**Kick-off: laser-guided ride-on pallet truck**

A rental firm supplies equipment to warehouses that handle sacked goods. Its customers want a pallet truck that runs by itself on laser guidance, and that a worker can also board and drive. The trucks will be knocked, driven by strangers and moved between sites by lorry. We plan 300 a year.

Requirements:
- Carry 2,000 kg, centred 600 mm from the fork heel. Raise the forks at least 100 mm under this load within 5 s.
- Enter 1,200 x 1,000 mm pallets from the short side. The openings are 100 mm high above 22 mm bottom boards. They allow 750 mm at most over both forks and need 250 mm at least between them.
- Navigate over loads 1.7 m tall, pallet included, and leave the driver a view of the forks.
- Travel at 8 km/h or more with full load, driven or driverless.
- Carry a standing driver of 1,200 N, held against a sideways push of 900 N.
- Run at 48 V for six hours at a mean draw of 700 W.
- Recharge at the firm's docks. These press two brushes, 32 mm apart one above the other and centred 255 mm above the floor, on the truck's right side looking toward the fork tips. They give 100 A.
- Stay within 2,500 mm long in use, 2,100 mm packed for transport, 950 mm wide, 2,300 mm high and 850 kg ready to run.
- Work indoors in dust, on concrete with hollows up to 8 mm deep under a wheel.
- Meet ISO 3691-4 for driverless trucks and ISO 13854 for gaps that could crush fingers.
- Let fitters reach the drive electronics and hydraulics by taking off covers only.

We are a mid-sized truck builder with machining, welding, sheet-metal, tube and paint shops. Regular suppliers cover forgings, castings, gears, extrusions, mouldings, formed plastics, rubber, springs, wood and circuit boards.

The designer's answer:

**1. Put wheels under the load**

The payload weighs 19.6 kN. A counterbalanced truck at the 850 kg limit would need its centre of gravity 2,000 x 600 / 850 = 1.4 m behind the heel. Only 1.35 m of length is left there, so rollers must stand inside the forks.

I place the drive wheel 425 mm behind the heel and the roller pairs 890 mm ahead of it. The rollers then take 19.6 x 1,025 / 1,315 = 15.3 kN of payload, or about 8.6 kN a fork with the truck's own share. The drive wheel takes about 5.3 kN of truck (estimate), 4.3 kN of payload and 1.6 kN from the driver. That is 11.2 kN on a wheel rated at 11.8 kN. The 5% to spare rests on the estimate, so this load must be weighed; if it is too high, the truck needs a stronger wheel.

**2. One ram, two frames**

The drive frame stays at one height and the load frame rises 120 mm. A cylinder in each fork would avoid a linkage. Each roller bracket, however, needs 8.6 x 149 / 38 = 34 kN at its horn as the load leaves the floor. At 120 bar that takes a 60 mm bore and a barrel of about 70 mm, and the fork has only 69 mm inside. Two cylinders would also need levelling.

One 55 mm ram between the frames does it instead. Payload plus about 3.3 kN of lifted frame and battery asks 23 kN, or about 26 kN with estimated friction. At 110 bar the ram gives 26.1 kN. The relief valve opens at 120 bar. At 4.8 l/min the stroke takes 3.6 s.

Crank arms of 177 mm and an upper link of 204 mm guide the load frame. Both start 60 mm below level and end 60 mm above it. The gap between the frames is therefore 28 mm at both ends of travel and about 38 mm midway, never under the 25 mm that fingers need.

**3. Carry the lift force through a low fork**

Levers on the cross tube push a 28 mm square rod in each fork.
- **Rod:** over 880 mm between pins it buckles at about 135 kN, against 35 kN applied.
- **Adjuster:** the M20 x 1.5 thread that levels the forks is the rod's weakest section, at 35,000 / 272 = 129 MPa.
- **Rod bushes:** 35,000 / (25 x 30) = 47 MPa, which suits dry composite bushes on hardened pins.

The forks are 6 mm S355 channels, 170 wide and 85 high, 680 over both and 340 apart. Each has two 80 mm rollers on a rocker, so both share the load. An entry roller 11 mm off the floor halves the step onto a 22 mm board. Behind the pair, a ramp under 4 degrees leads the board to an exit roller.

**4. Make the battery box part of the structure**

The forks need a deep, stiff joint to the upper link, 510 mm above the cross shaft. A welded box does this, and its volume holds the 100 kg battery. The price is 1 kN more to lift, and leads that must cross between the frames. They hang in loops of 55 mm radius or more, clamped at both ends.

**5. One steered drive wheel**

Two fixed driven wheels, steered by their speed difference, would fight the fork rollers, which cannot swivel. One 230 mm wheel therefore drives and steers.
- **Traction:** a 2.5 kW motor's 7.2 N m through 16:1, at 91% efficiency, gives 105 N m, or 913 N at the tyre. Rolling resistance at 2% of full weight is about 560 N. Motor speed allows 2.7 m/s.
- **Steering:** turning on the spot asks about 0.6 x 11.2 kN x 75 / 4 mm = 126 N m. A 400 W servo through 40:1 and 5:1 gives 215 N m at 90 degrees/s.
- **Floor contact:** two casters steady the truck. Each is preloaded to 1,440 N at 80 N/mm. In an 8 mm hollow they carry 2 x 2,080 N, so the empty truck's drive wheel keeps 1.1 kN.

The tiller steers by wire. A tiller fixed to the drive unit would swing through 180 degrees by itself in automatic. This one moves 27 degrees each way, and two friction pads stop a swaying driver from steering.

**6. A brake that knows the load**

The laden truck wants 32 N m at the motor, or 4.45 kN at the tyre. On the empty truck that is 0.6 of its weight, which could lift the forks with a driver aboard. Lift pressure therefore sets the brake, which gives only 12 N m empty, or 0.23 of the weight.

Laden, the tyre grips with about 0.6 x (9.6 − 2.9) = 4 kN once the casters take their preload. With rolling resistance I count on 0.16 g: 2.7² / (2 x 0.16 x 9.81) + 0.3 s x 2.7 = 3.1 m. The two scanners at the low rear corners see 4 m, of which 3.6 m lies beyond the platform.

**7. Eyes above the load, driver behind it**

A central mast would stand in the driver's view. Two 150 x 50 uprights leave 560 mm clear between them and carry the leads inside. The touch screen on one of them takes 90 mm of that, over a height of 220 mm. The navigation lidar looks out above 2.0 m, and a 1.7 m load reaches about 1.8 m when raised.

The platform makes the truck 2,225 mm long, over the transport limit, so it folds up. The two guard arms that hold the driver reach as far back, so they fold down. With 900 N on the pad's end, 486 mm beyond the hub, the 32 x 4 tube sees 900 x 486 / 2,199 = 199 MPa.

**8. Making 300 a year**

- **Frames, lugs, levers:** laser-cut steel, mostly S355, welded. Pivots are reamed in line after welding, so the side plates have tool holes.
- **Forks:** laser-cut and folded, with bosses welded in at the pins.
- **Roller brackets:** investment-cast steel, because three bores and several lugs would make a slow weldment.
- **Pins, roller axles, roller hubs:** turned or cut from bar, with ground seats.
- **Steering gears:** hobbed from quenched and tempered 42CrMo4.
- **Large covers:** vacuum-formed 3 mm ABS and ASA, with draft on every wall.
- **Corner caps and circuit-board cover:** moulded.
- **Small rollers:** turned acetal.
- **Bought:** drive unit, steering servo, slewing ring, cylinder, power pack, battery, casters, sensors, computer and safety controller.

**9. Assembly and service**

1. Weld, ream and coat both frames. Fit the electrical plate and tiller.
2. Bolt the drive plate under its rails and raise the drive unit into it. Fit the casters with shims.
3. Build the linkage into the load frame. Pin the ram's foot to the drive frame, join the frames, then pin the ram's head.
4. Fit the power pack, scanners, platform, guard arms and mast.
5. Lower the battery into its box. Two unevenly spaced pegs under it enter the floor one way round only. Plug it in and fit the covers.

Behind the large cover that faces the driver, the electrical units and power pack unscrew from the driver's side.

**10. Check against the brief**

- **2,000 kg at 600 mm:** the rods meet it, 129 MPa against a yield of 345, and 35 kN against 135 for buckling. The ram gives 28.5 kN at 120 bar for about 26, but friction is a guess, so a full-load lift must show it. If it falls short, the relief valve must be set higher; the cylinder is built for 160 bar. The fork heel, estimated at 180 MPa, is to be tested.
- **Lift 100 mm in 5 s:** met for the forks, 120 mm in 3.6 s, if the pause to weigh the pallet stays under 1.4 s. The first 37 mm only close the gap under the pallet's deck, so the load itself rises about 83 mm.
- **Pallet openings:** met, 85 high for 100, 680 over both for 750 at most, 340 between for 250 at least. An empty pallet may be nudged as the rollers climb its boards; to be tested.
- **Loads 1.7 m tall:** met, the lidar's window starts at 2,028 mm and a raised load ends at 1,783.
- **View of the forks:** the driver sees about their front half over the battery box; to be tested with drivers.
- **8 km/h:** met by calculation, 9.7 km/h, when driven with both guard arms up. Driverless with the platform leading, the limit set under hollows leaves 8.1 km/h, if the braking tests there confirm it. Missed driverless with the forks leading: the scanners cannot see the fork lane, so I limit it to 0.3 m/s. Will the buyer accept long driverless runs with the platform leading only? If not, the truck needs safety scanners that see ahead of the forks; where they can look past a pallet 1,000 mm wide has to be worked out.
- **Driver, 1,200 N and 900 N:** the guard arm's tube is sound, 199 MPa against a yield of 355; platform, hubs and welds are to be tested.
- **Six hours at 48 V:** met with a new battery, 4.2 kWh of 5.0; missed once it has lost more than a sixth of its capacity. The buyer must be asked whether the rental firm will replace it then; if not, the truck needs a larger battery.
- **Docks:** met in place, contacts 32 mm apart at 255 mm on the right side. The charging plug is rated at 120 A for the docks' 100; the battery's maker has to confirm that it takes this current.
- **Size:** met, 2,225 long, about 1,890 folded, 831 wide, 2,070 high, within 2,500, 2,100, 950 and 2,300.
- **850 kg:** estimated at 740; to be weighed.
- **Dust:** the pivots run without grease; to be tested.
- **8 mm hollows:** drive met, when empty 0.6 x 1.1 = 0.66 kN of grip against 0.15 kN of rolling resistance, but the truck brakes more weakly there, most of all when empty. At 0.6 x 1.1 / 7.3 + 0.02 = 0.11 g it would then overrun the scanners' field from 2.7 m/s. The safety controller must therefore limit driverless travel to 2.25 m/s, which isn't in the model yet: 2.25² / (2 x 0.11 x 9.81) + 0.3 s x 2.25 = 3.0 m. Braking tests must confirm that limit: with a tenth less truck on the drive wheel, 0.9 x 5.3 − 4.2 = 0.6 kN is left, which gives 0.07 g and a stop of 4.4 m, past the 3.6 m of field. The casters would then need softer springs.
- **ISO 13854:** met between the frames' facing edges, 28 mm at least; platform, guard arms, linkage and the fittings between the frames are still to be checked.
- **ISO 3691-4:** to be tested, above all the stops: 3.1 m laden from 2.7 m/s, and 3.0 m empty in a hollow from 2.25 m/s.
- **Access behind covers:** met for the drive electronics and the power pack. The lift cylinder's lower pin is reached from below, with the truck on stands and the forks propped. The gap there is 250 − 160 = 90 mm from front plate to cross tube, and the 55 mm pin has 125 − 23 = 102 mm between lug and crank arm to slide out. Taking out the cylinder itself that way is to be tried. All this is more than taking off covers, and the buyer has yet to allow it; if the buyer doesn't, the frames need a covered opening to the cylinder.
- **Knocks and lorries:** bumper and covers are to be tested with knocks; lashing points have still to be designed.

The braking tests in hollows hold up the release for safety, and so do the buyer's answers on runs with the forks leading, on the battery and on access to the cylinder, because more scanners, a larger battery or an opening may alter the welded frames, as may the lashing points. The model that follows doesn't have those scanners.

design.py (build123d, millimetres) builds the pieces and their assembly, and ends with product, the parts list, where each made piece names the folder of its shop programs. Its other words: bodies: what moves as one, the first standing still; joins: how the copies of a body hold; joints: a tree, each at 0 in the pose drawn; stops: copies that meet at the end of a range; loops: pins that close a linkage; couples: gears, screws, belts and cables; rolls: how it runs on the floor; springs: their two ends; cables: drawn only; order: each copy with the way it comes from, and how far; show: about six seconds of the product at work; along: threaded on before the wire is fixed; carries: the load of its use; yearly: how many are made in a year; spec: the ratings, loads, sizes and flows of such a product; drives: what moves each axis; tools: tool points with their payload. Part 1 of 6:

FILE: design.py
"""Laser-guided ride-on pallet truck, 2,000 kg. x runs from the fork heel toward the tips; the near side is -y."""

import math
from functools import cache

from build123d import *


SUB = Mode.SUBTRACT
SIDES = (-1, 1)  # near, far
PITCH = {3: 0.5, 4: 0.7, 5: 0.8, 6: 1, 8: 1.25, 10: 1.5, 12: 1.75, 16: 2, 20: 2.5}
CLEAR = {3: 3.4, 4: 4.5, 5: 5.5, 6: 6.6, 8: 9, 10: 11, 12: 13.5, 16: 17}
PRESS, SEAT_FIT, SLEEVE_D = 0.02, 0.01, 8  # interference of dowels and of bearing rings; steel sleeves under screws in plastics


def sin(angle):
    return math.sin(math.radians(angle))


def cos(angle):
    return math.cos(math.radians(angle))


def tan(angle):
    return math.tan(math.radians(angle))


def polar(radius, angle):
    return radius * cos(angle), radius * sin(angle)


def spoke(radius, angle):
    return Vector(polar(radius, angle))


def circle_of(diameter, count, first=0):
    return [polar(diameter / 2, first + k * 360 / count) for k in range(count)]


def corners(dx, dy):
    return [(a * dx, b * dy) for a in SIDES for b in SIDES]


def offset_of(point, origin):
    return point[0] - origin[0], point[1] - origin[1]


def heading(start, end):
    return math.degrees(math.atan2(end[1] - start[1], end[0] - start[0]))


# Pivots: hardened pins, f7, in composite bushes
PIN_BORE, PIN_D, PIN_HEAD_D, PIN_HEAD_T = 20, 19.96, 26, 4
CLIP_GROOVE_D, CLIP_GROOVE_W, PIN_FLOAT, PIN_END = 19, 1.3, 0.5, 3  # DIN 471 20 x 1.2
BUSH_OD, EYE_T, LUG_T, SIDE_GAP = 23, 20, 12, 1
CLEVIS_Y = EYE_T / 2 + SIDE_GAP + LUG_T / 2
SHORT_GRIP, LONG_GRIP = 2 * CLEVIS_Y + LUG_T, 114
SPRING_PIN_D = 5  # ISO 8752: it locks the flush pins of forks and rods
PUNCH_HOLE_D, TOOL_HOLE_D = 6, 24  # ways in for a pin punch, and for the bar that reams the lift pivots in line after welding

# Drive frame
BODY_Y, SILL_Z, TOP_Z = 330, 40, 800
FRONT_X, FRONT_T, SIDE_T, TOP_T, CROSS_T = -250, 20, 15, 10, 12
INNER_Y, FRONT_BACK_X, UNDER_TOP_Z = BODY_Y - SIDE_T, FRONT_X - FRONT_T, TOP_Z - TOP_T
LEAN, RIM_X, RIM_Z = 11, -528, 205  # the side plates' rear edge leans forward from here
TOP_BACK_X = RIM_X + (UNDER_TOP_Z - RIM_Z) * tan(LEAN)
ARCH_Z, ARCH_HALF = 124, 80
SKIRT_X, SKIRT_T, SKIRT_R, SKIRT_TOP_Z, SKIRT_END_X = -605, 8, 70, 200, -508
SKIRT_CABLE_Y, SKIRT_CABLE_Z, SKIRT_LIP_Y, SKIRT_LIP_H = 222, 100, 222, 15
LINK_WINDOW = (0, 670, 124, 144)  # y, z, width, height
HARNESS_HOLE, CHARGE_HOLE, HARNESS_HOLE_D = (125, 680), (-262, 680), 56  # y, z
HOSE_HOLE, HOSE_HOLE_D, FAN_AT, FAN_SIZE, FAN_T, FAN_HOLES = (-62, 440), 36, (228, 296), 80, 25, corners(35.75, 35.75)
TAB_L, TAB_W, TAB_T, TAB_HOLE = 26, 40, 6, 15
GUARD_L, GUARD_T, GUARD_Z, GUARD_GAP = 80, 6, 240, 4  # strips that lap the battery box's sides

# Casters. Each spring, of 80 N/mm, holds its plunger on the lower stop with 1,440 N, and shims set the wheel just to touch the floor.
# So the outer caster stands rigid up to 0.14 g with a rider, and the drive wheel keeps 5.3 kN empty, 0.8 of them in a hollow of 10 mm
CASTER_X, CASTER_Y, CASTER_H, CASTER_D, CASTER_W, CASTER_TRAIL = -410, 270, 150, 100, 36, 30
CASTER_PLATE, CASTER_PLATE_T, CASTER_HOLES, CASTER_SHIM_T, CASTER_SHELF_T = (116, 84), 8, corners(48, 32), 5, 20
CASTER_HOUSING_D, CASTER_PLUNGER_D, SWIVEL_Z, BUMP = 64, 52, 124, 15
SPRING_WIRE, SPRING_OD, SPRING_FREE, SPRING_L, SPRING_Z = 7.5, 44, 113, 95, 150
SEAT_Z = SPRING_Z + SPRING_L

# Bumper and safety scanners
BUMPER_X, BUMPER_Y, BUMPER_Z, BUMPER_END_X, BUMPER_R = -700, 378, 50, -275, 90
BUMPER_TUBE, BUMPER_WALL, EDGE_DEPTH, SHELF_T = 25, 2, 25, 6
BUMPER_TOP_Z, BUMPER_TAB_X = BUMPER_Z + BUMPER_TUBE / 2, -295
SCANNER_X, SCANNER_Y, SCANNER_HOLES = -655, 305, [(0, -28), (0, 28)]

# Charging block
CHARGE_X, CHARGE_Z, CHARGE_L, CHARGE_H, CHARGE_T = -380, 255, 160, 80, 20
CONTACT_L, CONTACT_W, CONTACT_T, CONTACT_ROWS, CONTACT_HOLE_X = 120, 22, 5, (-16, 16), 45
CHARGE_HOLES, CHARGE_SEAT_T, CHARGE_RECESS_D, CHARGE_R = corners(70, 30), 12, 12, 6
CONTACT_PLAY, CONTACT_SINK_D = 0.6, 13.44  # ISO 10642 M6
CONTACT_POST_X, CONTACT_POST_D, CONTACT_POST_L, CONTACT_SPIGOT_D, CONTACT_THREAD_L = 22, 18, 48, 12, 16  # the lugs stand 13 mm off the side plate
TERMINAL_T, TERMINAL_L, TERMINAL_BARREL_D, TERMINAL_WAYS = 2.5, 36, 10.4, (0, 60)  # the leads' lugs

# Drive wheel and steering
STEER_X, STEER_LOCK, WHEEL_D, WHEEL_W, WHEEL_RIM_D = -425, 90, 230, 75, 190
AXLE_Z, WHEEL_WEB, WHEEL_PILOT_D, WHEEL_HOLES = WHEEL_D / 2, (-2, 14), 50, circle_of(80, 5, 90)
GEARBOX_TOP_Z, LAYSHAFT_Y, HELICAL_RATIO, BEVEL_RATIO = 276, 75, 3.2, 5
MOTOR_D, MOTOR_L, BRAKE_D, BRAKE_L, GEAR_PILOT_D = 150, 224, 126, 48, 160
MODULE, RING_TEETH, PINION_TEETH, GEAR_W, BACKLASH, PLANETARY_RATIO = 3, 90, 18, 24, 0.15, 40
PINION_Y, PINION_BORE, KEY_W, KEYWAY_TO = MODULE * (RING_TEETH + PINION_TEETH) / 2, 20, 6, 12.8  # DIN 6885 6 x 6
SLEW_RACE_D, SLEW_OD, SLEW_H = 209, 262, 30
INNER_RING_PCD, OUTER_RING_PCD, RING_DOWEL_L = 182, 238, 30
INNER_RING_HOLES, OUTER_RING_HOLES = circle_of(INNER_RING_PCD, 8, 22.5), circle_of(OUTER_RING_PCD, 8, 22.5)
RING_DOWEL = (0, -OUTER_RING_PCD / 2)  # on the gears' line of centres, so it fixes their distance
SLEW_Z = GEARBOX_TOP_Z + GEAR_W
PINION_Z, PLATE_Z, PLATE_T, PLATE_R, PLATE_BORE = GEARBOX_TOP_Z + 1, SLEW_Z + SLEW_H + 1, 20, 140, 200
PLATE_TOP_Z = PLATE_Z + PLATE_T
SERVO_PILOT_D, SERVO_HOLES, SERVO_FLANGE_T, PLANETARY_L, SERVO_L = 62, corners(32, 32), 10, 85, 120
POST_D, POST_L, POST_STUD_L, STOP_POSTS = 28, 84, 20, [polar(155, s * 68) for s in SIDES]
PLATE_END, RAIL_L, RAIL_W, RAIL_T, RAIL_SCREW_X, RAIL_SCREW_Y = (70, 300), 130, 50, 20, (-45, 0, 45), 282
RAIL_HOLES = [(x, s * RAIL_SCREW_Y) for s in SIDES for x in RAIL_SCREW_X]

# Forks: 85 high and 680 wide, for the 100 mm opening of a 1,200 x 1,000 pallet
FORK_L, FORK_W, FORK_Z, FORK_T, FORK_BEND_R, FORK_Y = 1150, 170, 85, 6, 9, 255
FLANGE_Z, KEEL_Z, FLANGE_END_X, HEEL_CUT_X = 30, 10, 1060, -80
TOE_R, TOE_ANGLE, TOE_Z, TIP_SENSOR_Z = 55, 45, 36, 57
FORK_WINDOWS = [(738, 66, 62), (890, 170, 82), (1024, 52, 76)]  # x, length, width
# The entry roller halves the step onto a 22 mm bottom board; on the way out the keel's ramp of under 4 degrees leads the board to the exit roller
ENTRY, ENTRY_D, ENTRY_W = (1025, 46), 70, 64
EXIT, EXIT_D, EXIT_WAIST, KEEL_RAMP_X = (690, 28), 40, (26, 64), (400, 715)
PIN_BOSS, PIN_BOSS_T, FORK_PIN_L = 32, 10, FORK_W - 1
FORK_LOCK_Y = FORK_W / 2 - FORK_T - PIN_BOSS_T / 2
RIB_X, RIB_Z, RIB_H, RIB_T = (-78, 640), 48.5, 25, 8
GUSSET_T, GUSSET_GAP, GUSSET_HOLE_X, GUSSET_HOLE_D = 15, 4, -60, 22
GUSSET_Y, TIE_X, TIE_T, TIE_NOSE, TIE_LAP = FORK_Y - (FORK_W + GUSSET_T) / 2, (-210, 120), 8, 6, 8
CONDUIT_X, CONDUIT_D, CONDUIT_WALL = (-60, 1050), 10, 2
CONDUIT_Y, CONDUIT_Z = FORK_Y - 68, FORK_Z - FORK_T - CONDUIT_D / 2

# Battery box. As it rises it stands 28 to 39 mm off the drive frame; fingers need 25 (ISO 13854)
BOX_X, BOX_Y, BOX_Z, BOX_R, BOX_SIDE_T, BOX_FRONT_T, BOX_FOOT_Z, BOX_FRONT_Z = FRONT_X + 28, 300, 795, 22, 15, 12, 50, 750
BOX_INNER_Y, LID_T, LID_SCREW_X, LID_APRON_Z = BOX_Y - BOX_SIDE_T, 3, (-177, -45), 676
BULKHEAD_X, BULKHEAD_T, BULKHEAD_TOP_Z, FLOOR_Z, FLOOR_T = -170, 20, 700, 150, 12
BATTERY_X, BATTERY_L, BATTERY_W, BATTERY_H, CLAMP_T = -81, 126, 500, 530, 6  # 6 mm clear of bulkhead and box front
BATTERY_PEGS, PEG_HOLE = [(0, -100), (0, 140)], 24  # uneven, so that it seats one way round only
MAIN_PLUG, CHARGE_PLUG = (0, 70), (-208, 56)  # y, length: neither fits the other's socket
BATTERY_PLUG_X, BATTERY_PLUG_W, BATTERY_PLUG_H, BATTERY_SOCKET_H, BATTERY_PLUG_DEPTH = -36, 32, 32, 16, 14
BATTERY_TOP_Z, TAB_Y, HEEL_SENSOR_Z = FLOOR_Z + FLOOR_T + BATTERY_H, BOX_INNER_Y - TAB_HOLE, 118
LEAD_Z, HARNESS_Z = BATTERY_TOP_Z + BATTERY_SOCKET_H + BATTERY_PLUG_H / 2, 665  # where the power leads pass over the bulkhead and through the front plate

# The leads between the frames hang in loops of R 55 or more, with a twin clamp to DIN 3015-3 at each end
TWIN_PITCH, TWIN_L, TWIN_W, TWIN_H, TWIN_BORE, TWIN_PLATE_T = 20, 36, 30, 27, 9, 3
MAIN_LOOP, CHARGE_LOOP = (254, HARNESS_HOLE[0]), (-132, CHARGE_HOLE[0])  # y on the bulkhead, y on the front plate
RISING_CLAMP_Z, FIXED_CLAMP_Z, LOOP_Z = 640, 570, 480

# Lift linkage as (x, z) with the forks down
STROKE, CROSS_SHAFT, CRANK_PIVOT, CRANK_Y = 120, (-130, 100), (-297, 160), 135
# At rated load each rod carries 35 kN: 47 MPa in its bushes. The cross shaft has two bushes at each end, so it follows the tube within 0.1 mm and bends with 115 MPa
SHAFT_D, SHAFT_BORE, SHAFT_BUSH_OD, SHAFT_BUSH_L, SHAFT_SEAT_L = 39.95, 40, 44, 40, 120
ROD_PIN_BORE, ROD_PIN_D, ROD_BUSH_OD, ROD_EYE_T = 25, 24.96, 28, 30
ROD_CLEVIS_Y = ROD_EYE_T / 2 + SIDE_GAP + LUG_T / 2
ROD_GRIP = 2 * ROD_CLEVIS_Y + LUG_T
TUBE_D, TUBE_END_D, TUBE_BORE, TUBE_L, TUBE_SHOULDER_Y = 60, 54, 41, 568, FORK_Y - ROD_GRIP / 2
LEVER, LEVER_HUB_R, LEVER_R, CRANK_HUB_R = (-26, -42), 39, 22, 42
BRACKET_PIVOT, BRACKET_HORN, BRACKET_REACH = (740, 27), (-16, 35), (150, 13)
ROD_HEEL = (CROSS_SHAFT[0] + LEVER[0], CROSS_SHAFT[1] + LEVER[1])
ROD_TIP = (BRACKET_PIVOT[0] + BRACKET_HORN[0], BRACKET_PIVOT[1] + BRACKET_HORN[1])
TANDEM = (BRACKET_PIVOT[0] + BRACKET_REACH[0], BRACKET_PIVOT[1] + BRACKET_REACH[1])
ROD_W, ROD_L, ROD_DROP, EYE_R, EYE_TAIL, EYE_TAIL_H, STUD_L, STUD_PITCH = 28, 762, 4, 18, 34, 22, 80, 1.5
ROD_SPAN, ROD_THREAD_L = math.dist(ROD_HEEL, ROD_TIP), 45
BOSS_R, BOSS_L, BRACKET_LOBE, LOBE_CORE_D, GATE_PAD = 17, FORK_W - 2 * (FORK_T + PIN_BOSS_T + SIDE_GAP), (27, 16, 23), 26, 20
ROLLER_D, ROLLER_W, ROLLER_HUB_D, ROLLER_PITCH, ROCKER_T, SHIM_T = 80, 70, 65, 104, 8, 1
ROLLER_BEARING, AXLE_END_D = (20, 47, 14), 18  # 6204
ROCKER_Y = ROLLER_W / 2 + SHIM_T + ROCKER_T / 2
LINK_REACH, LINK_Y = 30, LONG_GRIP / 2 - EYE_T / 2
LINK_FRONT = (BULKHEAD_X - LINK_REACH, 610)
LINK_REAR = (RIM_X + (670 - RIM_Z) * tan(LEAN) + (CROSS_T + LINK_REACH) / cos(LEAN), 670)
LINK_LUG_Y, LINK_TUBE_AT, LINK_TUBE_D, LINK_TUBE_WALL = LINK_Y - CLEVIS_Y + SIDE_GAP / 2, 70, 30, 5
SHAFT_SCREW_D, SHAFT_THREAD_L, SHAFT_WASHER_D, SHAFT_WASHER_T = 16, 32, 50, 3
RAM_X, RAM_FOOT_Z, RAM_HEAD_Z, RAM_BORE = (FRONT_X + BULKHEAD_X) / 2, 215, 525, 55
FLAG_X, FLAG_Z, FLAG_L, FLAG_H, SWITCH_GAP, LIFT_SWITCH_L = BOX_X + 6, 280, 35, 20, 2.5, 65
LIFT_SWITCHES = [(20 - BOX_INNER_Y, FLAG_Z + z) for z in (0, STROKE)]  # one flag meets them with the forks down and up
PACK_Y, PACK_Z, PACK_HOLES = -170, 550, [(-35, 0), (35, 0)]
PACK_BRACKET, PACK_BRACKET_T, PACK_BRACKET_HOLES = (168, 120), 10, corners(70, 45)
PACK_X, MANIFOLD_L = FRONT_BACK_X - PACK_BRACKET_T, 112
GAUGE_PORT_D, GAUGE_PORT_L, TRANSDUCER_L = 14, 12, 45  # ISO 6149 M14 x 1.5
PILOT_PORT_D, PILOT_PORT_L, PACK_PILOT_X, BRAKE_PILOT_Y = 14, 11, -85, -46  # G1/8, for the micro-bore hose that tells the brake the load

# Covers, in the plane of the leaning edge: x up the edge, z outward
COVER_GAP, COVER_T, COVER_DRAFT, COVER_H, COVER_SCREW_X = 1, 3, 3, 496, 165
COVER_CROWN, COVER_CROWN_R, COVER_SHOULDER_R, COVER_SWEEP_R = 100, 1550, 40, 3000
NOTCH_X, NOTCH_Y, NOTCH_MOUTH_Y, NOTCH_DRAFT = 431, 35, 185, 12
SCOOP_X, SCOOP_AT, SCOOP_WAY, SCOOP_RAMP = 265, (305, 51), 48, 32  # a facet on each shoulder, which ends below in a ledge
HOOD_X, HOOD_Y, HOOD_DRAFT, HOOD_CROWN, HOOD_CROWN_R, HOOD_EDGE_R = 603, 230, 5, 118, 520, 22
HOOD_SCREW_Y, HOOD_BUTTON, HOOD_PLAY = 110, (-180, 38), 0.4  # a formed wall scatters in thickness
CAP_Y, CAP_SCREWS, CAP_ACCESS_D = 302, [(515, 311), (568, 311)], 11.5

# Mast and head
MAST_X, MAST_DEPTH, MAST_W, MAST_WALL, MAST_CORNER_R = -385, 150, 50, 5, 10
MAST_Y, FOOT_T, KNEE_TOP_Z, KNEE_ANGLE, KNEE_DEPTH, CAP_T = BODY_Y - MAST_W / 2, 12, 880, 37, 120, 10
FOOT_X = MAST_X + (KNEE_TOP_Z - TOP_Z - FOOT_T) * tan(KNEE_ANGLE)
FLANGE_REACH, MAST_SCREW_Y, MAST_SCREW_X, DOWEL_X, DUCT = 70, 50, (-56, 0, 56), (-28, 28), (96, 24)
CAP_SCREW_X = (-52, -16, 20)
HEAD_X, HEAD_DEPTH, HEAD_Z, HEAD_H, HEAD_R, HEAD_T, HEAD_END_T = -432, 216, 1800, 200, 22, 2, 3
BEAM_T, BEAM_H, HEAD_SCREW_Y, HEAD_SCREW_Z = 6, 42, (-220, -90, 90, 220), 30
LIDAR_D, LIDAR_H, STAND_H, STAND_L, STAND_NUT_H = 76, 96, 168, 185, 6.8
LIDAR_HOLES, STAND_HOLES = circle_of(44, 3), circle_of(108, 3, 60)
REAR_CAMERA, ANTENNA, CAMERA_HOLES = (250, 1860), (295, 1862), [(-16, 0), (16, 0)]  # y, z
BAR_T, BAR_X, BAR_SCREWS, DEPTH_CAMERA_X = 6, (-490, -248), [(x, y) for x in (-404, -364) for y in (-14, 14)], -285
LAMP_X, LAMP_Z, LAMP_D, LAMP_TILT, YOKE_T, YOKE_HOLES = (-452, -272), 1745, 64, 42, 3, [(0, -14), (0, 14)]
SCREEN_Y, SCREEN_Z, SCREEN_W, SCREEN_H, SCREEN_T, SCREEN_PLATE_T = 260, 1300, 140, 220, 70, 4
SCREEN_HOLES = [(y, z) for y in (-52, 0) for z in (-80, 80)]
STOP_Z, BUTTON_D, BUTTON_SEAL_T = 1036, 22, 2  # 22 mm panel holes
SOUNDER_AT, LAMP_CABLE, DEPTH_CABLE, DEPTH_CABLE_HOLE, DEPTH_SOCKET = (58, -80), (62, 62), (70, -126), 24, (-67, 30)

# Electronics as (length, width, height) and place
PANEL_Y, PANEL_Z, PANEL_W, PANEL_H, PANEL_T, EAR_T = 196, 575, 228, 400, 8, 3
PANEL_SCREWS = [(s * 102, z) for z in (-188, 68) for s in SIDES]  # all lie below the cross plate, in a driver's reach
INVERTER, STEERING_DRIVE, CONVERTER, CONTACTOR, FUSE = (120, 130, 60), (72, 105, 35), (72, 85, 35), (56, 50, 65), (62, 62, 30)
PANEL_UNITS = {INVERTER: (-42, -98), STEERING_DRIVE: (66, -110), CONVERTER: (66, 18), CONTACTOR: (-72, 28), FUSE: (-7, 32)}
COMPUTER, SAFETY_UNIT, NETWORK_UNIT = (125, 110, 60), (80, 100, 70), (62, 100, 30)
HEAD_UNITS = {COMPUTER: (-18, -158), SAFETY_UNIT: (-52, 156), NETWORK_UNIT: (40, 156)}
BOARD_AT, BOARD_L, BOARD_W, BOARD_T, BOARD_HOLES, STANDOFF_H = (30, 138), 120, 80, 1.6, corners(55, 35), 10
HEADER_Y, HEADER_PITCH, HEADER_BASE, HEADER_FLANGE, HEADER_SHROUD, HEADER_H, SHROUD_TOP, PLUG_H = -26, 4, (64, 20), (77, 32), (60, 22), 16, 34, 50  # sealed 35-way connector
HEADER_PINS = [(HEADER_PITCH * (k - (count - 1) / 2), HEADER_Y + HEADER_PITCH * (1 - row)) for row, count in enumerate((12, 11, 12)) for k in range(count)]
HEADER_DRILL = 1.75
CASE_ROOM, CASE_WALL, CASE_DRAFT, CASE_HOLES, CASE_SLEEVE_D, CASE_SLEEVE_L = (124, 90), 3, 1.5, corners(45, 53), 6, 5
CASE_H = STANDOFF_H + BOARD_T + HEADER_H
GASKET_T, GASKET_FITTED = 3, 2
ISOLATOR_AT, KEY_SWITCH_AT, ISOLATOR_SIZE, ISOLATOR_H = (-320, 128), (-320, -128), 56, 44
ISOLATOR_NECK, ISOLATOR_STROKE, KNOB_THREAD_L = 8, 8, 12  # the knob is pushed down onto the neck to break the circuit
KNOB_Z = TOP_Z + ISOLATOR_NECK + ISOLATOR_STROKE
BOARD_INPUTS, BOARD_OUTPUTS = ("heel", "forks down", "forks up", "pressure"), ("pump", "valve", "lamps", "sounder")
PLUG_ROWS = {6: ("pump", "valve", "pressure", "tiller head", "tiller angle", "lamps", "sounder"), -6: ("heel", "forks down", "forks up", "CAN", "supply", "stop")}
PLUG_LEADS = {name: (24 - 8 * k, HEADER_Y + y) for y, names in PLUG_ROWS.items() for k, name in enumerate(names)}
SOCKET_H = 8

# Tiller. It steers by wire, and its full swing gives the wheel's 90 degrees. At every tilt its stops keep the head 27 mm or more from mast, screen and guard arms
TILLER_X, TILT_Z, TILLER_SWING, TILLER_TILT = -368, 905, 27, 85
HOUSING_D, HOUSING_H, HOUSING_SPIGOT, TILLER_BEARING = 88, 46, (54, 4), (25, 47, 12)  # 6005
HOUSING_HOLES, SENSOR_HOLES, SWING_PIN_R = circle_of(70, 4, 45), [(52, -12), (52, 12)], 33
HOUSING_GRIP, SWING_PIN_D, SWING_PIN_L, SWING_PIN_DEPTH = 36, 12, 35, 23
# Two pads press under the yoke with 200 N each: 4.8 N m, or about 20 N at the grips, so a swaying rider doesn't steer
DRAG_HOLES, DRAG_BORE, DRAG_PAD_D, DRAG_PAD_L = circle_of(68, 2, -90), 14, 13.8, 16
DRAG_WIRE, DRAG_SPRING_OD, DRAG_COILS, DRAG_FREE, DRAG_SPRING_L = 2.2, 13, 8, 36, 27.5
YOKE_Z, YOKE_BASE_T, YOKE_D, SPINDLE_NECK_D, SPINDLE_BORE, SPINDLE_END_Z = 850, 10, 134, 31, 12, 764
DRAG_SEAT_Z = YOKE_Z - TOP_Z - DRAG_PAD_L - DRAG_SPRING_L
TILT_EAR_T, TILT_EAR_R, TILT_PIN_R, TILT_PIN_D = 10, 50, 34, 16
TILT_SWITCH = polar(56, 135)  # the stem covers it from 13 to 77 degrees; beyond these the truck brakes
STEM_DEPTH, STEM_W, STEM_WALL, STEM_TAIL, STEM_MITRE, STEM_TOP_Z, HEAD_LEAN = 60, 40, 3, 21, 35, 1085, 27
STEM_BUSH_OD = 24
GRIP_Y, GRIP_D, TILLER_HEAD_L, STEM_SCREW_DOWN, THROTTLE_Y, THROTTLE_Z, THROTTLE_W = 156, 28, 175, 20, 48, 158, 30
TORSION_WIRE, TORSION_R, TORSION_PITCH, TORSION_TURNS, TORSION_PRELOAD = 3.5, 18, 3.7, 5, 25
ARBOR_D, ARBOR_L = 29, LONG_GRIP / 2 - TILT_EAR_T - STEM_W / 2 - 0.5

# Platform
HINGE, HINGE_Y, FOLD = (-645, 165), 180, 90
DECK_X, DECK_L, DECK_W, DECK_R, DECK_Z, DECK_T, MAT_T, MAT_INSET, DECK_RIM_H = -720, 355, 460, 80, 179, 5, 6, 5, 20
HINGE_STOP_R, HINGE_STOP_AT, HINGE_STOP_D, HINGE_LOBE_R = 42, 275, 12, 15
SWITCH_MAT_T, MAT_LEAD = 3, (-26, -214)
HINGE_STOP = tuple(Vector(HINGE) + spoke(HINGE_STOP_R, HINGE_STOP_AT))[:2]
# The gas spring presses the folded platform shut with 11 N m, and lifts the lowered one with 19 of its 26 N m
STRUT_FOOT, STRUT_HEAD, STRUT_LUG_T, STRUT_EYE_T = (-674, 131), (-845, 149), 8, 8

# Guard arms
# 900 N outward on the pad gives 190 MPa in the tube, 110 in the journal and 200 at the edge of the hub's bore
ARM_PIVOT, ARM_Y, ARM_RISE, ARM_DROP, ARM_FIRST, ARM_SECOND = (-495, 752), 270, 30, 80, 214, 320
ARM_D, ARM_WALL, ARM_BEND_R, ARM_PLATE_T, HUB_R = 32, 4, 65, 20, 34
ARM_BORE, ARM_SEAT_D, ARM_STOP_R, ARM_STOP_D, FRICTION_D, FRICTION_T = 35, 37, 37, 16, 48, 2
ARM_ROOT, ARM_SOCKET_L, ARM_NOSE_R = 70, 40, 63
LATCH_R, LATCH_AT, LATCH_D, LATCH_PIN_D, LATCH_STROKE = 52, 75, 20, 12, 12
# The arm can rise past its latch before it meets the stop. Its weight gives 4.3 N m against 2.5 of friction, so it sinks until the pin drops in, or away from its switch
ARM_OVERTRAVEL, DISC_SPRING_H = 2, 1.4
PAD_L, PAD_W, PAD_FRONT_H, PAD_REAR_H, PAD_START = 365, 50, 56, 96, 28
ARM_BRACKET_Y, ARM_STACK = ARM_Y - ARM_PLATE_T - FRICTION_T, 2 * (ARM_PLATE_T + FRICTION_T)
ARM_REACH = (RIM_X + (ARM_PIVOT[1] - RIM_Z) * tan(LEAN) - ARM_PIVOT[0]) * cos(LEAN)  # from the pivot to the cross plate, and up it:
ARM_ALONG = (ARM_PIVOT[1] - RIM_Z) * cos(LEAN) + (ARM_PIVOT[0] - RIM_X) * sin(LEAN)


# ---------------------------------------------------------------- sketch and feature helpers


def outline(*points, mode=Mode.ADD):
    """A polygon; a third number rounds that corner."""
    ends, edges = [], []
    for before, point, after in zip(points[-1:] + points[:-1], points, points[1:] + points[:1]):
        corner, come, go = Vector(point[:2]), heading(before, point), heading(point, after)
        turn, radius = (go - come + 180) % 360 - 180, sum(point[2:])
        lead = radius * tan(abs(turn) / 2)
        ends.append((corner - spoke(lead, come), corner + spoke(lead, go)))
        if radius:
            middle = corner + spoke(radius / cos(turn / 2) - radius, come + turn / 2 + math.copysign(90, turn))
            edges.append(Edge.make_three_point_arc(ends[-1][0], middle, ends[-1][1]))
    edges += [Edge.make_line(a[1], b[0]) for a, b in zip(ends, ends[1:] + ends[:1])]
    face = Face(Wire(edges))
    add(face if face.normal_at().Z > 0 else -face, mode=mode)


def lobes(*circles, mode=Mode.ADD):
    """The belt round circles (x, y, radius) given anticlockwise; a radius of 0 is a corner."""
    pairs = list(zip(circles, circles[1:] + circles[:1]))
    ways = [flank(a, b) for a, b in pairs]
    edges = []
    for k, (a, b) in enumerate(pairs):
        come, go = ways[k - 1], ways[k]
        if a[2]:
            edges.append(Edge.make_three_point_arc(*(Vector(a[:2]) + spoke(a[2], w) for w in (come, come + (go - come) % 360 / 2, go))))
        edges.append(Edge.make_line(*(Vector(c[:2]) + spoke(c[2], go) for c in (a, b))))
    add(Face(Wire(edges)), mode=mode)


def strip(thickness, radius, *points):
    """The section of bent sheet: its outside runs through the points, and the metal lies to the left."""
    ways = [heading(a, b) for a, b in zip(points, points[1:])]
    outside, inside = [], []
    for point, come, go in zip(points, ways[:1] + ways, ways + ways[-1:]):
        turn = (go - come + 180) % 360 - 180
        x, y = polar(thickness / cos(turn / 2), come + turn / 2 + 90)
        radii = [[radius + thickness], [radius]][:: 1 if turn > 0 else -1] if abs(turn) > 1e-6 else [[], []]
        outside.append((*point, *radii[0]))
        inside.append((point[0] + x, point[1] + y, *radii[1]))
    outline(*outside, *inside[::-1])


def holes(diameter, *points):
    with Locations(*points):
        Circle(diameter / 2, mode=SUB)


def window(x, y, length, width, radius):
    with Locations((x, y)):
        RectangleRounded(length, width, radius, mode=SUB)


def stop_slot(radius, pin, start, end):
    """An arc slot with 1 mm of side play, whose ends meet the pin at these two angles."""
    short = math.degrees(0.47 / radius)
    SlotArc(Edge.make_circle(radius, start_angle=start + short, end_angle=end - short), pin + 1, mode=SUB)


def disc(diameter, start, end, mode=Mode.ADD, axis="z"):
    """A round step along an axis."""
    middle, turn = (start + end) / 2, {"x": (0, 90, 0), "y": (90, 0, 0), "z": (0, 0, 0)}[axis]
    with Locations(tuple(middle * (name == axis) for name in "xyz")):
        Cylinder(diameter / 2, abs(end - start), rotation=turn, mode=mode)


def block(x0, x1, y0, y1, z0, z1, mode=Mode.ADD):
    with Locations(((x0 + x1) / 2, (y0 + y1) / 2, (z0 + z1) / 2)):
        Box(abs(x1 - x0), abs(y1 - y0), abs(z1 - z0), mode=mode)


def drill(diameter, start, end, points, axis="z"):
    """Holes along an axis; the points give the other two coordinates."""
    k = "xyz".index(axis)
    with Locations(*[(*p[:k], 0, *p[k:]) for p in points]):
        disc(diameter, start, end, SUB, axis)


def flank(one, other):
    """The way that the belt faces between two circles (x, y, radius) of lobes."""
    return heading(one, other) - math.degrees(math.acos((one[2] - other[2]) / math.dist(one[:2], other[:2])))


def lock_hole(point, way, z=0):
    """For a spring pin: through the point, in the plane at z."""
    with Locations(Pos(*point, z) * Rot(0, 0, way)):
        disc(SPRING_PIN_D, -40, 40, SUB, "x")


def blind_hole(diameter, depth, core, core_depth, points, z=0):
    """Upward from z: a threaded or reamed length, then the drill's length and its point."""
    drill(diameter, z, z + depth, points)
    drill(core, z, z + core_depth, points)
    with Locations(*[(*p, z + core_depth) for p in points]):
        Cone(core / 2, 0, core / 2 / tan(59), align=(Align.CENTER, Align.CENTER, Align.MIN), mode=SUB)


def lead_in(part, size, *rims):
    """Chamfers the round edges given as (diameter, z)."""
    rounds = [e for e in part.edges().filter_by(GeomType.CIRCLE) if math.hypot(e.arc_center.X, e.arc_center.Y) < 1e-3]
    chamfer([e for e in rounds for d, z in rims if abs(2 * e.radius - d) < 1e-3 and abs(e.arc_center.Z - z) < 1e-3], size)


def hexagon(across_flats, start, end):
    return Solid.extrude(Face(Wire.make_polygon([(*polar(across_flats / 2 / cos(30), 60 * k), start) for k in range(6)])), (0, 0, end - start))


def gear_outline(teeth):
    """Involute teeth at 20 degrees with rounded roots; one tooth stands on +x."""
    pitch = MODULE * teeth / 2
    base, root, tip, root_r = pitch * cos(20), pitch - 1.25 * MODULE, pitch + MODULE, 0.38 * MODULE

    def half_tooth(r):
        pressure = math.acos(min(base / r, 1))
        return math.degrees((math.pi * MODULE - 2 * BACKLASH) / 4 / pitch + tan(20) - math.radians(20) - math.tan(pressure) + pressure)

    start = max(base, root + root_r)
    radii = [start + (tip - start) * (k / 4) ** 1.5 for k in range(5)]
    flank = [(r, half_tooth(r)) for r in radii]
    gap, edges = 180 / teeth, []
    heel = min(flank[0][1] + math.degrees(0.85 * root_r / root), gap - 0.1)
    knee = (root + 0.36 * root_r, flank[0][1] + math.degrees(0.26 * root_r / root))
    for k in range(teeth):
        middle = 2 * gap * k
        for s in SIDES:
            edges.append(Edge.make_spline([spoke(r, middle + s * a) for r, a in [(root, heel), knee, *flank]]))
        edges.append(Edge.make_three_point_arc(*(polar(tip, middle + s * flank[-1][1]) for s in (-1, 0, 1))))
        edges.append(Edge.make_three_point_arc(*(polar(root, middle + a) for a in (heel, gap, 2 * gap - heel))))
    face = Face(Wire(edges))
    add(face if face.normal_at().Z > 0 else -face)


def rim_x(z):
    return RIM_X + (z - RIM_Z) * tan(LEAN)


def ears(unit, at=(0, 0)):
    """The two fixing holes of a boxed unit."""
    return [(at[0], at[1] + s * (unit[1] / 2 + 7)) for s in SIDES]


# ---------------------------------------------------------------- drive frame


@cache
def make_front_plate():
    """Seen from the forks: x is the truck's y, y its height. All openings are"""
    with BuildPart() as plate:
        with BuildSketch():
            outline((-INNER_Y, SILL_Z), (INNER_Y, SILL_Z), (INNER_Y, UNDER_TOP_Z), (-INNER_Y, UNDER_TOP_Z))
            window(*LINK_WINDOW, 12)
            holes(HARNESS_HOLE_D, HARNESS_HOLE, CHARGE_HOLE)
            holes(6, *[(y, FIXED_CLAMP_Z) for _, y in (MAIN_LOOP, CHARGE_LOOP)])
            for s in SIDES:
                window(s * CRANK_Y, CRANK_PIVOT[1], EYE_T + 2 * SIDE_GAP, 112, 8)
            holes(HOSE_HOLE_D, HOSE_HOLE)
            with Locations(FAN_AT):
                holes(FAN_SIZE - 4, (0, 0))
                holes(4, *FAN_HOLES)
            holes(12.5, *LIFT_SWITCHES)
            with Locations((PACK_Y, PACK_Z)):
                holes(20, *PACK_HOLES)  # the pack hangs here by its screws' heads while its bracket is fastened
                holes(8, *PACK_BRACKET_HOLES)
            holes(6, *[(PANEL_Y + y, PANEL_Z + z) for y, z in PANEL_SCREWS])
        extrude(amount=FRONT_T)
    return plate.part


def side_plate_outline():
    arch = [(CASTER_X - ARCH_HALF - 12, SILL_Z), (CASTER_X - ARCH_HALF, ARCH_Z, 15), (CASTER_X + ARCH_HALF, ARCH_Z, 15), (CASTER_X + ARCH_HALF + 12, SILL_Z)]
    outline((FRONT_X, SILL_Z), (FRONT_X, UNDER_TOP_Z), (TOP_BACK_X, UNDER_TOP_Z), (RIM_X, RIM_Z), (RIM_X, SILL_Z), *arch)
    holes(TOOL_HOLE_D, CRANK_PIVOT, LINK_REAR)  # for the reamer, and plugged afterwards


@cache
def make_near_side_plate():
    with BuildPart() as plate:
        with BuildSketch():
            side_plate_outline()
            with Locations((CHARGE_X, CHARGE_Z)):
                holes(6, *CHARGE_HOLES)
                window(0, 0, 2 * CONTACT_HOLE_X + 26, 58, 12)  # room round the contacts' posts and nuts
        extrude(amount=SIDE_T / 2, both=True)
    return plate.part


@cache
def make_far_side_plate():
    with BuildPart() as plate:
        with BuildSketch():
            side_plate_outline()
        extrude(amount=SIDE_T / 2, both=True)
    return plate.part


@cache
def make_top_plate():
    with BuildPart() as plate:
        with BuildSketch():
            outline((rim_x(TOP_Z), -BODY_Y), (FRONT_X, -BODY_Y), (FRONT_X, BODY_Y), (rim_x(TOP_Z), BODY_Y))
            for s in SIDES:  # mast seats and cable ducts
                window(FOOT_X, s * (MAST_Y - 3), *DUCT, 10)
                holes(10, *[(FOOT_X + x, s * (MAST_Y - MAST_SCREW_Y)) for x in MAST_SCREW_X])
                holes(8 - PRESS, *[(FOOT_X + x, s * (MAST_Y - MAST_SCREW_Y)) for x in DOWEL_X])
            with Locations((TILLER_X, 0)):
                holes(HOUSING_SPIGOT[0] + 0.4, (0, 0))
                holes(6, *HOUSING_HOLES)
                holes(5, *SENSOR_HOLES)
            holes(BUTTON_D, KEY_SWITCH_AT)  # M22 x 1.5
            holes(BUTTON_D + 0.5, ISOLATOR_AT)
        extrude(amount=TOP_T)
    return plate.part


@cache
def make_cross_plate():
    """Closes the frame under the hood, and carries the upper link and the guard arms"""
    top, low = (TOP_Z - RIM_Z) / cos(LEAN) - TOP_T * cos(LEAN), COVER_H + 2
    with BuildPart() as plate:
        with BuildSketch():
            outline((top, -INNER_Y), (top, INNER_Y), (low, INNER_Y), (low, NOTCH_MOUTH_Y), (NOTCH_X + 6, 50), (NOTCH_X + 6, -50), (low, -NOTCH_MOUTH_Y), (low, -INNER_Y))
            holes(6, *[(x, s * y) for x, y in CAP_SCREWS for s in SIDES])
            holes(24, (525, HOOD_BUTTON[0] + 40))
            holes(12, *[(ARM_ALONG, s * ARM_Y) for s in SIDES])  # M12 x 1 for the guard arms' switches
        extrude(amount=-CROSS_T)
    return plate.part


@cache
def make_skirt():
    """Its origin is the middle of its rear face, at the sill."""
    leg = SKIRT_END_X - SKIRT_X
    with BuildPart() as skirt:
        with BuildSketch():
            strip(SKIRT_T, SKIRT_R, (leg, INNER_Y), (0, INNER_Y), (0, -INNER_Y), (leg, -INNER_Y))
        extrude(amount=SKIRT_TOP_Z - SILL_Z)
        with BuildSketch(Plane.YZ):  # the lip keeps fingers from the steering gear
            with Locations((0, SKIRT_TOP_Z - SILL_Z)):
                outline((-SKIRT_LIP_Y, 0), (SKIRT_LIP_Y, 0), (SKIRT_LIP_Y - SKIRT_LIP_H, SKIRT_LIP_H), (SKIRT_LIP_H - SKIRT_LIP_Y, SKIRT_LIP_H))
        extrude(amount=SKIRT_T)
        drill(22, 0, SKIRT_T, [(s * SKIRT_CABLE_Y, SKIRT_CABLE_Z - SILL_Z) for s in SIDES], "x")
        drill(12, 0, SKIRT_T, [(-HINGE_Y, HINGE_STOP[1] - SILL_Z)], "x")  # M12 x 1 for the platform's switch
    return skirt.part


@cache
def make_caster_shelf():
    """Its origin is the caster's swivel axis. It ends short of the crank's axis"""
    half, end = INNER_Y - CASTER_Y, CASTER_PLATE[0] / 2 + 17
    with BuildPart() as shelf:
        with BuildSketch():
            outline((-end, -half), (end, -half), (end, half), (-end, half))
            holes(8, *CASTER_HOLES)
            holes(CASTER_HOUSING_D + 2, (0, 0))
        extrude(amount=CASTER_SHELF_T)
    return shelf.part


@cache
def make_caster_shim():
    with BuildPart() as shim:
        with BuildSketch():
            RectangleRounded(*CASTER_PLATE, 8)
            holes(CLEAR[8], *CASTER_HOLES)
            holes(CASTER_HOUSING_D + 2, (0, 0))
        extrude(amount=CASTER_SHIM_T)
    return shim.part


@cache
def make_drive_rail():
    """The drive plate bears up against it. Its origin is the middle screw; +y is its welded edge"""
    edge = INNER_Y - RAIL_SCREW_Y
    with BuildPart() as rail:
        with BuildSketch():
            outline((-RAIL_L / 2, edge - RAIL_W, 10), (RAIL_L / 2, edge - RAIL_W, 10), (RAIL_L / 2, edge), (-RAIL_L / 2, edge))
            holes(CLEAR[12], *[(x, 0) for x in RAIL_SCREW_X])
        extrude(amount=RAIL_T)
    return rail.part


@cache
def make_gap_guard():
    """Closes the slot between the frames from the side, and covers the tool holes of the box"""
    with BuildPart() as guard:
        with BuildSketch():
            outline((0, GUARD_Z), (GUARD_L, GUARD_Z, 20), (GUARD_L, UNDER_TOP_Z, 20), (0, UNDER_TOP_Z))
        extrude(amount=GUARD_T / 2, both=True)
    return guard.part


@cache
def make_pack_bracket():
    """Lets the power pack be unscrewed from the cover's side"""
    with BuildPart() as bracket:
        with BuildSketch():
            RectangleRounded(*PACK_BRACKET, 10)
            holes(CLEAR[10], *PACK_HOLES)
            holes(CLEAR[8], *PACK_BRACKET_HOLES)
        extrude(amount=PACK_BRACKET_T)
    return bracket.part


def lug(reach, base, radius, bore, thickness):
    """A plate with its hole at the origin and its welded edge at x = -reach."""
    with BuildPart() as plate:
        with BuildSketch():
            lobes((-reach, -base / 2, 0), (0, 0, radius), (-reach, base / 2, 0))
            holes(bore, (0, 0))
        extrude(amount=thickness / 2, both=True)
    return plate.part


@cache
def make_crank_lug():
    return lug(FRONT_BACK_X - CRANK_PIVOT[0], 96, 24, PIN_BORE, LUG_T)


@cache
def make_cylinder_lug():
    return lug(RAM_X - FRONT_X, 70, 20, PIN_BORE, LUG_T)


@cache
def make_link_lug():
    return lug(LINK_REACH, 64, 20, PIN_BORE, LUG_T)


@cache
def make_strut_lug():
    return lug(SKIRT_X - STRUT_FOOT[0], 44, 11, 6, STRUT_LUG_T)


@cache
def make_deck_lug():
    return lug(DECK_Z - STRUT_HEAD[1], 30, 11, 6, STRUT_LUG_T)


@cache
def make_cover_tab():
    """Takes one M6 screw"""
    with BuildPart() as tab:
        with BuildSketch():
            outline((-TAB_HOLE, -TAB_W / 2), (TAB_L - TAB_HOLE, -TAB_W / 2, 6), (TAB_L - TAB_HOLE, TAB_W / 2, 6), (-TAB_HOLE, TAB_W / 2))
            holes(6, (0, 0))
        extrude(amount=-TAB_T)
    return tab.part


def bumper_path(grow=0):
    x, y = BUMPER_END_X - BUMPER_X, BUMPER_Y + grow
    return (x, y), (-grow, y), (-grow, -y), (x, -y)


@cache
def make_bumper_tube():
    with BuildPart() as tube:
        with BuildSketch():
            strip(BUMPER_TUBE, BUMPER_R - BUMPER_TUBE / 2, *bumper_path(BUMPER_TUBE / 2))
        extrude(amount=BUMPER_TUBE / 2, both=True)
        half = BUMPER_TUBE / 2 - BUMPER_WALL
        with BuildSketch():
            strip(2 * half, BUMPER_R - half, *bumper_path(half))
        extrude(amount=half, both=True, mode=SUB)
    return tube.part


@cache
def make_scanner_shelf():
    """Ties the bumper's corner to the skirt. Its origin is the scanner's axis; the near one is turned over."""
    bend = SKIRT_R + SKIRT_T
    with BuildPart() as shelf:
        with BuildSketch():
            with Locations((-SCANNER_X, -SCANNER_Y)):
                outline((BUMPER_X - 6, 240), (RIM_X - 2, 240), (RIM_X - 2, BUMPER_Y + 6), (BUMPER_X - 6, BUMPER_Y + 6, BUMPER_R + 6))
                with Locations((SKIRT_X + bend, INNER_Y - bend)):
                    Circle(bend, mode=SUB)
            holes(CLEAR[6], *SCANNER_HOLES)
        extrude(amount=SHELF_T / 2, both=True)
    return shelf.part


@cache
def make_bumper_tab():
    with BuildPart() as tab:
        with BuildSketch():
            Rectangle(36, BUMPER_Y + 6 - BODY_Y)
        extrude(amount=SHELF_T)
    return tab.part


@cache
def make_charging_block():
    with BuildPart() as insulator:
        with BuildSketch():
            RectangleRounded(CHARGE_L, CHARGE_H, CHARGE_R)
            holes(SLEEVE_D, *CHARGE_HOLES)
            holes(CLEAR[6], *[(s * CONTACT_HOLE_X, z) for s in SIDES for z in CONTACT_ROWS])
            holes(CONTACT_POST_D + 2, *[(CONTACT_POST_X, z) for z in CONTACT_ROWS])
        extrude(amount=CHARGE_T)
        drill(CHARGE_RECESS_D, CHARGE_SEAT_T, CHARGE_T, CHARGE_HOLES)
        with BuildSketch(Plane.XY.offset(CHARGE_T)):
            with Locations(*[(0, z) for z in CONTACT_ROWS]):
                RectangleRounded(CONTACT_L + CONTACT_PLAY, CONTACT_W + CONTACT_PLAY, CHARGE_R + CONTACT_PLAY / 2)
        extrude(amount=-CONTACT_T, mode=SUB)
    return insulator.part


@cache
def make_charging_contact():
    with BuildPart() as bar:
        with BuildSketch():
            RectangleRounded(CONTACT_L, CONTACT_W, CHARGE_R)
            holes(CONTACT_SPIGOT_D, (CONTACT_POST_X, 0))
        extrude(amount=-CONTACT_T)
        with Locations(*[(s * CONTACT_HOLE_X, 0) for s in SIDES]):
            CounterSinkHole(CLEAR[6] / 2, CONTACT_SINK_D / 2, counter_sink_angle=90)
    return bar.part


@cache
def make_contact_post():
    """Silver-brazed into its bar. The lead's lug is screwed to its end, so the current meets no steel and its clamp no plastic"""
    with BuildPart() as post:
        disc(CONTACT_POST_D, 0, CONTACT_POST_L - CONTACT_T)
        disc(CONTACT_SPIGOT_D - 0.1, 0, CONTACT_POST_L)
        blind_hole(8, CONTACT_THREAD_L, 8 - PITCH[8], CONTACT_THREAD_L + 5, [(0, 0)])
    return post.part


# ---------------------------------------------------------------- steering


@cache
def make_drive_plate():
    with BuildPart() as plate:
        with BuildSketch():
            x, y = PLATE_END
            lobes((0, 0, PLATE_R), (x, y, 0), (-x, y, 0), (0, 0, PLATE_R), (-x, -y, 0), (x, -y, 0))
            holes(PLATE_BORE, (0, 0))
            holes(SERVO_PILOT_D, (0, PINION_Y))
            holes(12, *RAIL_HOLES)
            holes(CLEAR[8], *OUTER_RING_HOLES)
            holes(8 - PRESS, RING_DOWEL)
            holes(6, *[(x, PINION_Y + y) for x, y in SERVO_HOLES])
            holes(16, *STOP_POSTS)
        extrude(amount=PLATE_T)
    return plate.part


@cache
def make_stop_post():
    with BuildPart() as post:
        disc(POST_D, -POST_L, 0)
        disc(13, 0, 3.5)
        disc(16, 3.5, POST_STUD_L)  # M16, set with thread lock
        lead_in(post, 1.2, (POST_D, -POST_L), (16, POST_STUD_L))
        drill(8, -POST_D, POST_D, [(0, -POST_L / 2)], "x")  # for a tommy bar
    return post.part


@cache
def make_ring_gear():
    with BuildPart() as gear:
        with BuildSketch():
            gear_outline(RING_TEETH)
            holes(GEAR_PILOT_D, (0, 0))
            holes(CLEAR[8], *INNER_RING_HOLES)
        extrude(amount=GEAR_W)
        lead_in(gear, 1, (GEAR_PILOT_D, 0))
    return gear.part


@cache
def make_pinion():
    with BuildPart() as pinion:
        with BuildSketch():
            gear_outline(PINION_TEETH)
            holes(PINION_BORE, (0, 0))
        extrude(amount=GEAR_W)
        lead_in(pinion, 0.5, (PINION_BORE, GEAR_W))
        block(0, KEYWAY_TO, -KEY_W / 2, KEY_W / 2, 0, GEAR_W, SUB)
    return pinion.part

# ---------------------------------------------------------------- load frame


@cache
def make_far_fork():
    """A channel with its origin under the heel. The outer flange runs on beside the battery box."""
    half, pivot = FORK_W / 2, BRACKET_PIVOT[0]
    with BuildPart() as fork:
        with BuildSketch(Plane.YZ.offset(BOX_X)):
            strip(FORK_T, FORK_BEND_R, (half, KEEL_Z), (half, FORK_Z), (-half, FORK_Z), (-half, KEEL_Z))
        extrude(amount=FLANGE_END_X - BOX_X)
        with BuildSketch(Plane.XZ):
            outline((BOX_X, 0), (KEEL_RAMP_X[1], 0), (KEEL_RAMP_X[1], KEEL_Z), (KEEL_RAMP_X[0], FLANGE_Z), (BOX_X, FLANGE_Z))
            outline((FLANGE_END_X, 0), (FLANGE_END_X, FLANGE_Z), (pivot + 190, FLANGE_Z), (pivot + 60, KEEL_Z), (pivot + 60, 0))
            with Locations(BRACKET_PIVOT, ENTRY, EXIT):
                Circle(PIN_BORE / 2)
            with Locations(CROSS_SHAFT):  # a notch right across the ledge lets in reamer, cross shaft and washer
                RectangleRounded(SHAFT_WASHER_D + 4, 72, 5)
        extrude(amount=half, both=True, mode=SUB)
        with BuildSketch():
            ledge = BOX_Y - FORK_Y
            outline((BOX_X, -half), (HEEL_CUT_X, -half), (HEEL_CUT_X, -45), (-24, -45, 8), (-24, 24, 8), (HEEL_CUT_X, 24), (HEEL_CUT_X, ledge), (BOX_X, ledge))
            for x, length, width in FORK_WINDOWS:
                with Locations((x, 0)):
                    RectangleRounded(length, width, 12)
        extrude(amount=FORK_Z, mode=SUB)
        drill(PUNCH_HOLE_D, ENTRY[1], FORK_Z, [(ENTRY[0], FORK_LOCK_Y)])  # the entry roller's spring pin is driven out through here
    return fork.part


@cache
def make_near_fork():
    with BuildPart() as fork:
        add(make_far_fork())
        mirror(about=Plane.XZ, mode=Mode.REPLACE)
    return fork.part


@cache
def make_fork_rib():
    """Doubles a flange between the heel and the roller bracket"""
    with BuildPart() as rib:
        with BuildSketch():
            Rectangle(RIB_H, RIB_T)
        extrude(amount=RIB_X[1] - RIB_X[0])
    return rib.part


@cache
def make_pin_boss():
    """Doubles a flange at a pin, and takes its spring pin"""
    with BuildPart() as boss:
        with BuildSketch():
            RectangleRounded(PIN_BOSS, PIN_BOSS, 4)
            holes(PIN_BORE, (0, 0))
        extrude(amount=PIN_BOSS_T / 2, both=True)
        lock_hole((0, 0), 90)
    return boss.part


@cache
def make_fork_conduit():
    """Carries the tip sensor's lead past the rod and the rollers"""
    with BuildPart() as tube:
        with BuildSketch():
            Circle(CONDUIT_D / 2)
            holes(CONDUIT_D - 2 * CONDUIT_WALL, (0, 0))
        extrude(amount=CONDUIT_X[1] - CONDUIT_X[0])
    return tube.part


@cache
def make_heel_gusset():
    """Laps the fork's inner flange, and carries it on over the cross tube to the bulkhead. The clipped corner clears a seam; the sensors' leads pass the hole"""
    x, foot, clip, arch = -BOX_FRONT_T, FLANGE_Z + 5, 10, TUBE_D / 2 + GUSSET_GAP
    back, crown = CROSS_SHAFT[0] + arch, CROSS_SHAFT[1] + arch
    with BuildPart() as gusset:
        with BuildSketch():
            outline((back, foot), (x, foot), (x, FLOOR_Z - clip), (x - clip, FLOOR_Z), (BULKHEAD_X, FLOOR_Z), (BULKHEAD_X, crown), (back, crown, arch))
            holes(GUSSET_HOLE_D, (GUSSET_HOLE_X, HEEL_SENSOR_Z))
        extrude(amount=GUSSET_T / 2, both=True)
    return gusset.part


@cache
def make_heel_tie():
    """Ties the foot of the fork's outer flange to the box side, and tapers out along the rib. Its origin is under the heel; the near one is turned over"""
    (rear, front), flange, side = TIE_X, FORK_W / 2 - FORK_T, BOX_Y - FORK_Y - TIE_LAP
    rib = flange - RIB_T
    with BuildPart() as tie:
        with BuildSketch():
            outline((rear, side), (HEEL_CUT_X, side), (front, rib - TIE_NOSE), (front, rib), (RIB_X[0], rib), (RIB_X[0], flange), (rear, flange))
        extrude(amount=TIE_T / 2, both=True)
    return tie.part


@cache
def make_switch_flag():
    with BuildPart() as flag:
        with BuildSketch():
            Rectangle(FLAG_L, FLAG_H)
        extrude(amount=TAB_T)
    return flag.part


TOE_L = FORK_L - FLANGE_END_X
TOE_APEX = TOE_L - TOE_R + TOE_R / sin(TOE_ANGLE)
TOE_SHOULDER = TOE_APEX - FORK_W / 2 / tan(TOE_ANGLE)


@cache
def make_toe_plate():
    half = FORK_W / 2
    with BuildPart() as plate:
        with BuildSketch():
            outline((0, -half), (TOE_SHOULDER, -half, TOE_R), (TOE_APEX, 0, TOE_R), (TOE_SHOULDER, half, TOE_R), (0, half))
            outline((14, -44, 8), (56, -28, 14), (56, 28, 14), (14, 44, 8), mode=SUB)
        extrude(amount=-FORK_T)
    return plate.part


@cache
def make_toe_band():
    """Carries both flanges round the nose, and is butt-welded to their ends: 4.9 kN on the toe gives 170 MPa at the foot of that seam."""
    half = FORK_W / 2
    with BuildPart() as band:
        with BuildSketch():
            strip(FORK_T, TOE_R - FORK_T, (0, -half), (TOE_SHOULDER, -half), (TOE_APEX, 0), (TOE_SHOULDER, half), (0, half))
        extrude(amount=FORK_Z - FORK_T - TOE_Z)
        drill(18, TOE_L - 12, TOE_L + 2, [(0, TIP_SENSOR_Z - TOE_Z)], "x")  # M18 x 1
    return band.part


@cache
def make_box_side():
    with BuildPart() as side:
        with BuildSketch():
            outline((BOX_X, BOX_FOOT_Z), (HEEL_CUT_X, BOX_FOOT_Z), (HEEL_CUT_X, FORK_Z), (0, FORK_Z), (0, BOX_Z, BOX_R), (BOX_X, BOX_Z, BOX_R))
            holes(SHAFT_BORE, CROSS_SHAFT)
            for x, z in (LINK_FRONT, (RAM_X, RAM_HEAD_Z)):  # notches for the reamer
                with Locations((x - TOOL_HOLE_D / 2, z)):
                    SlotCenterToCenter(TOOL_HOLE_D, TOOL_HOLE_D, mode=SUB)
        extrude(amount=BOX_SIDE_T / 2, both=True)
    return side.part


@cache
def make_box_front():
    y, gap = BOX_INNER_Y, FORK_Y - FORK_W / 2
    with BuildPart() as front:
        with BuildSketch():
            outline((-gap, FLANGE_Z + 5), (gap, FLANGE_Z + 5), (gap, FORK_Z), (y, FORK_Z), (y, BOX_FRONT_Z), (-y, BOX_FRONT_Z), (-y, FORK_Z), (-gap, FORK_Z))
            holes(18, (0, HEEL_SENSOR_Z))  # M18 x 1
        extrude(amount=-BOX_FRONT_T)
    return front.part


@cache
def make_bulkhead():
    """Takes the ram and the upper link. The battery's leads pass over its top; the notches clear the crank arms"""
    y, top = BOX_INNER_Y, BULKHEAD_TOP_Z
    with BuildPart() as wall:
        with BuildSketch():
            outline((-y, FLOOR_Z), (y, FLOOR_Z), (y, top), (-y, top))
            holes(6, *[(side, RISING_CLAMP_Z) for side, _ in (MAIN_LOOP, CHARGE_LOOP)])
            for s in SIDES:
                window(s * CRANK_Y, FLOOR_Z, EYE_T + 10, 16, 5)
        extrude(amount=BULKHEAD_T)
    return wall.part


@cache
def make_battery_floor():
    """The notches clear the crank arms"""
    length = -BOX_FRONT_T - BULKHEAD_X - BULKHEAD_T
    with BuildPart() as floor:
        with BuildSketch():
            Rectangle(length, 2 * BOX_INNER_Y)
            for s in SIDES:
                window(-length / 2, s * CRANK_Y, 40, EYE_T + 10, 5)
            holes(20, (0, -200), (0, 200))  # drains
            holes(PEG_HOLE, *BATTERY_PEGS)
        extrude(amount=FLOOR_T)
    return floor.part


@cache
def make_battery_clamp():
    with BuildPart() as bar:
        with BuildSketch():
            RectangleRounded(30, 2 * TAB_Y + 16, 5)
            holes(CLEAR[6], *[(0, s * TAB_Y) for s in SIDES])
        extrude(amount=CLAMP_T)
    return bar.part


@cache
def make_lid():
    """Its origin is its top front edge. The rear apron keeps hands out from between the frames when the forks are up."""
    drop = BOX_FRONT_Z + 1 - BOX_Z
    with BuildPart() as lid:
        with BuildSketch(Plane.XZ):
            strip(LID_T, BOX_R - LID_T, (0, drop), (0, 0), (BOX_X, 0), (BOX_X, LID_APRON_Z - BOX_Z))
        extrude(amount=BOX_INNER_Y - 1, both=True)
        drill(CLEAR[6], -LID_T, 0, [(x, s * TAB_Y) for x in LID_SCREW_X for s in SIDES])
        with BuildSketch():
            with Locations((BOX_X / 2, 0)):
                SlotOverall(120, 30, rotation=90)  # hand hole, over the handle of the battery's plug
        extrude(amount=-LID_T, mode=SUB)
    return lid.part
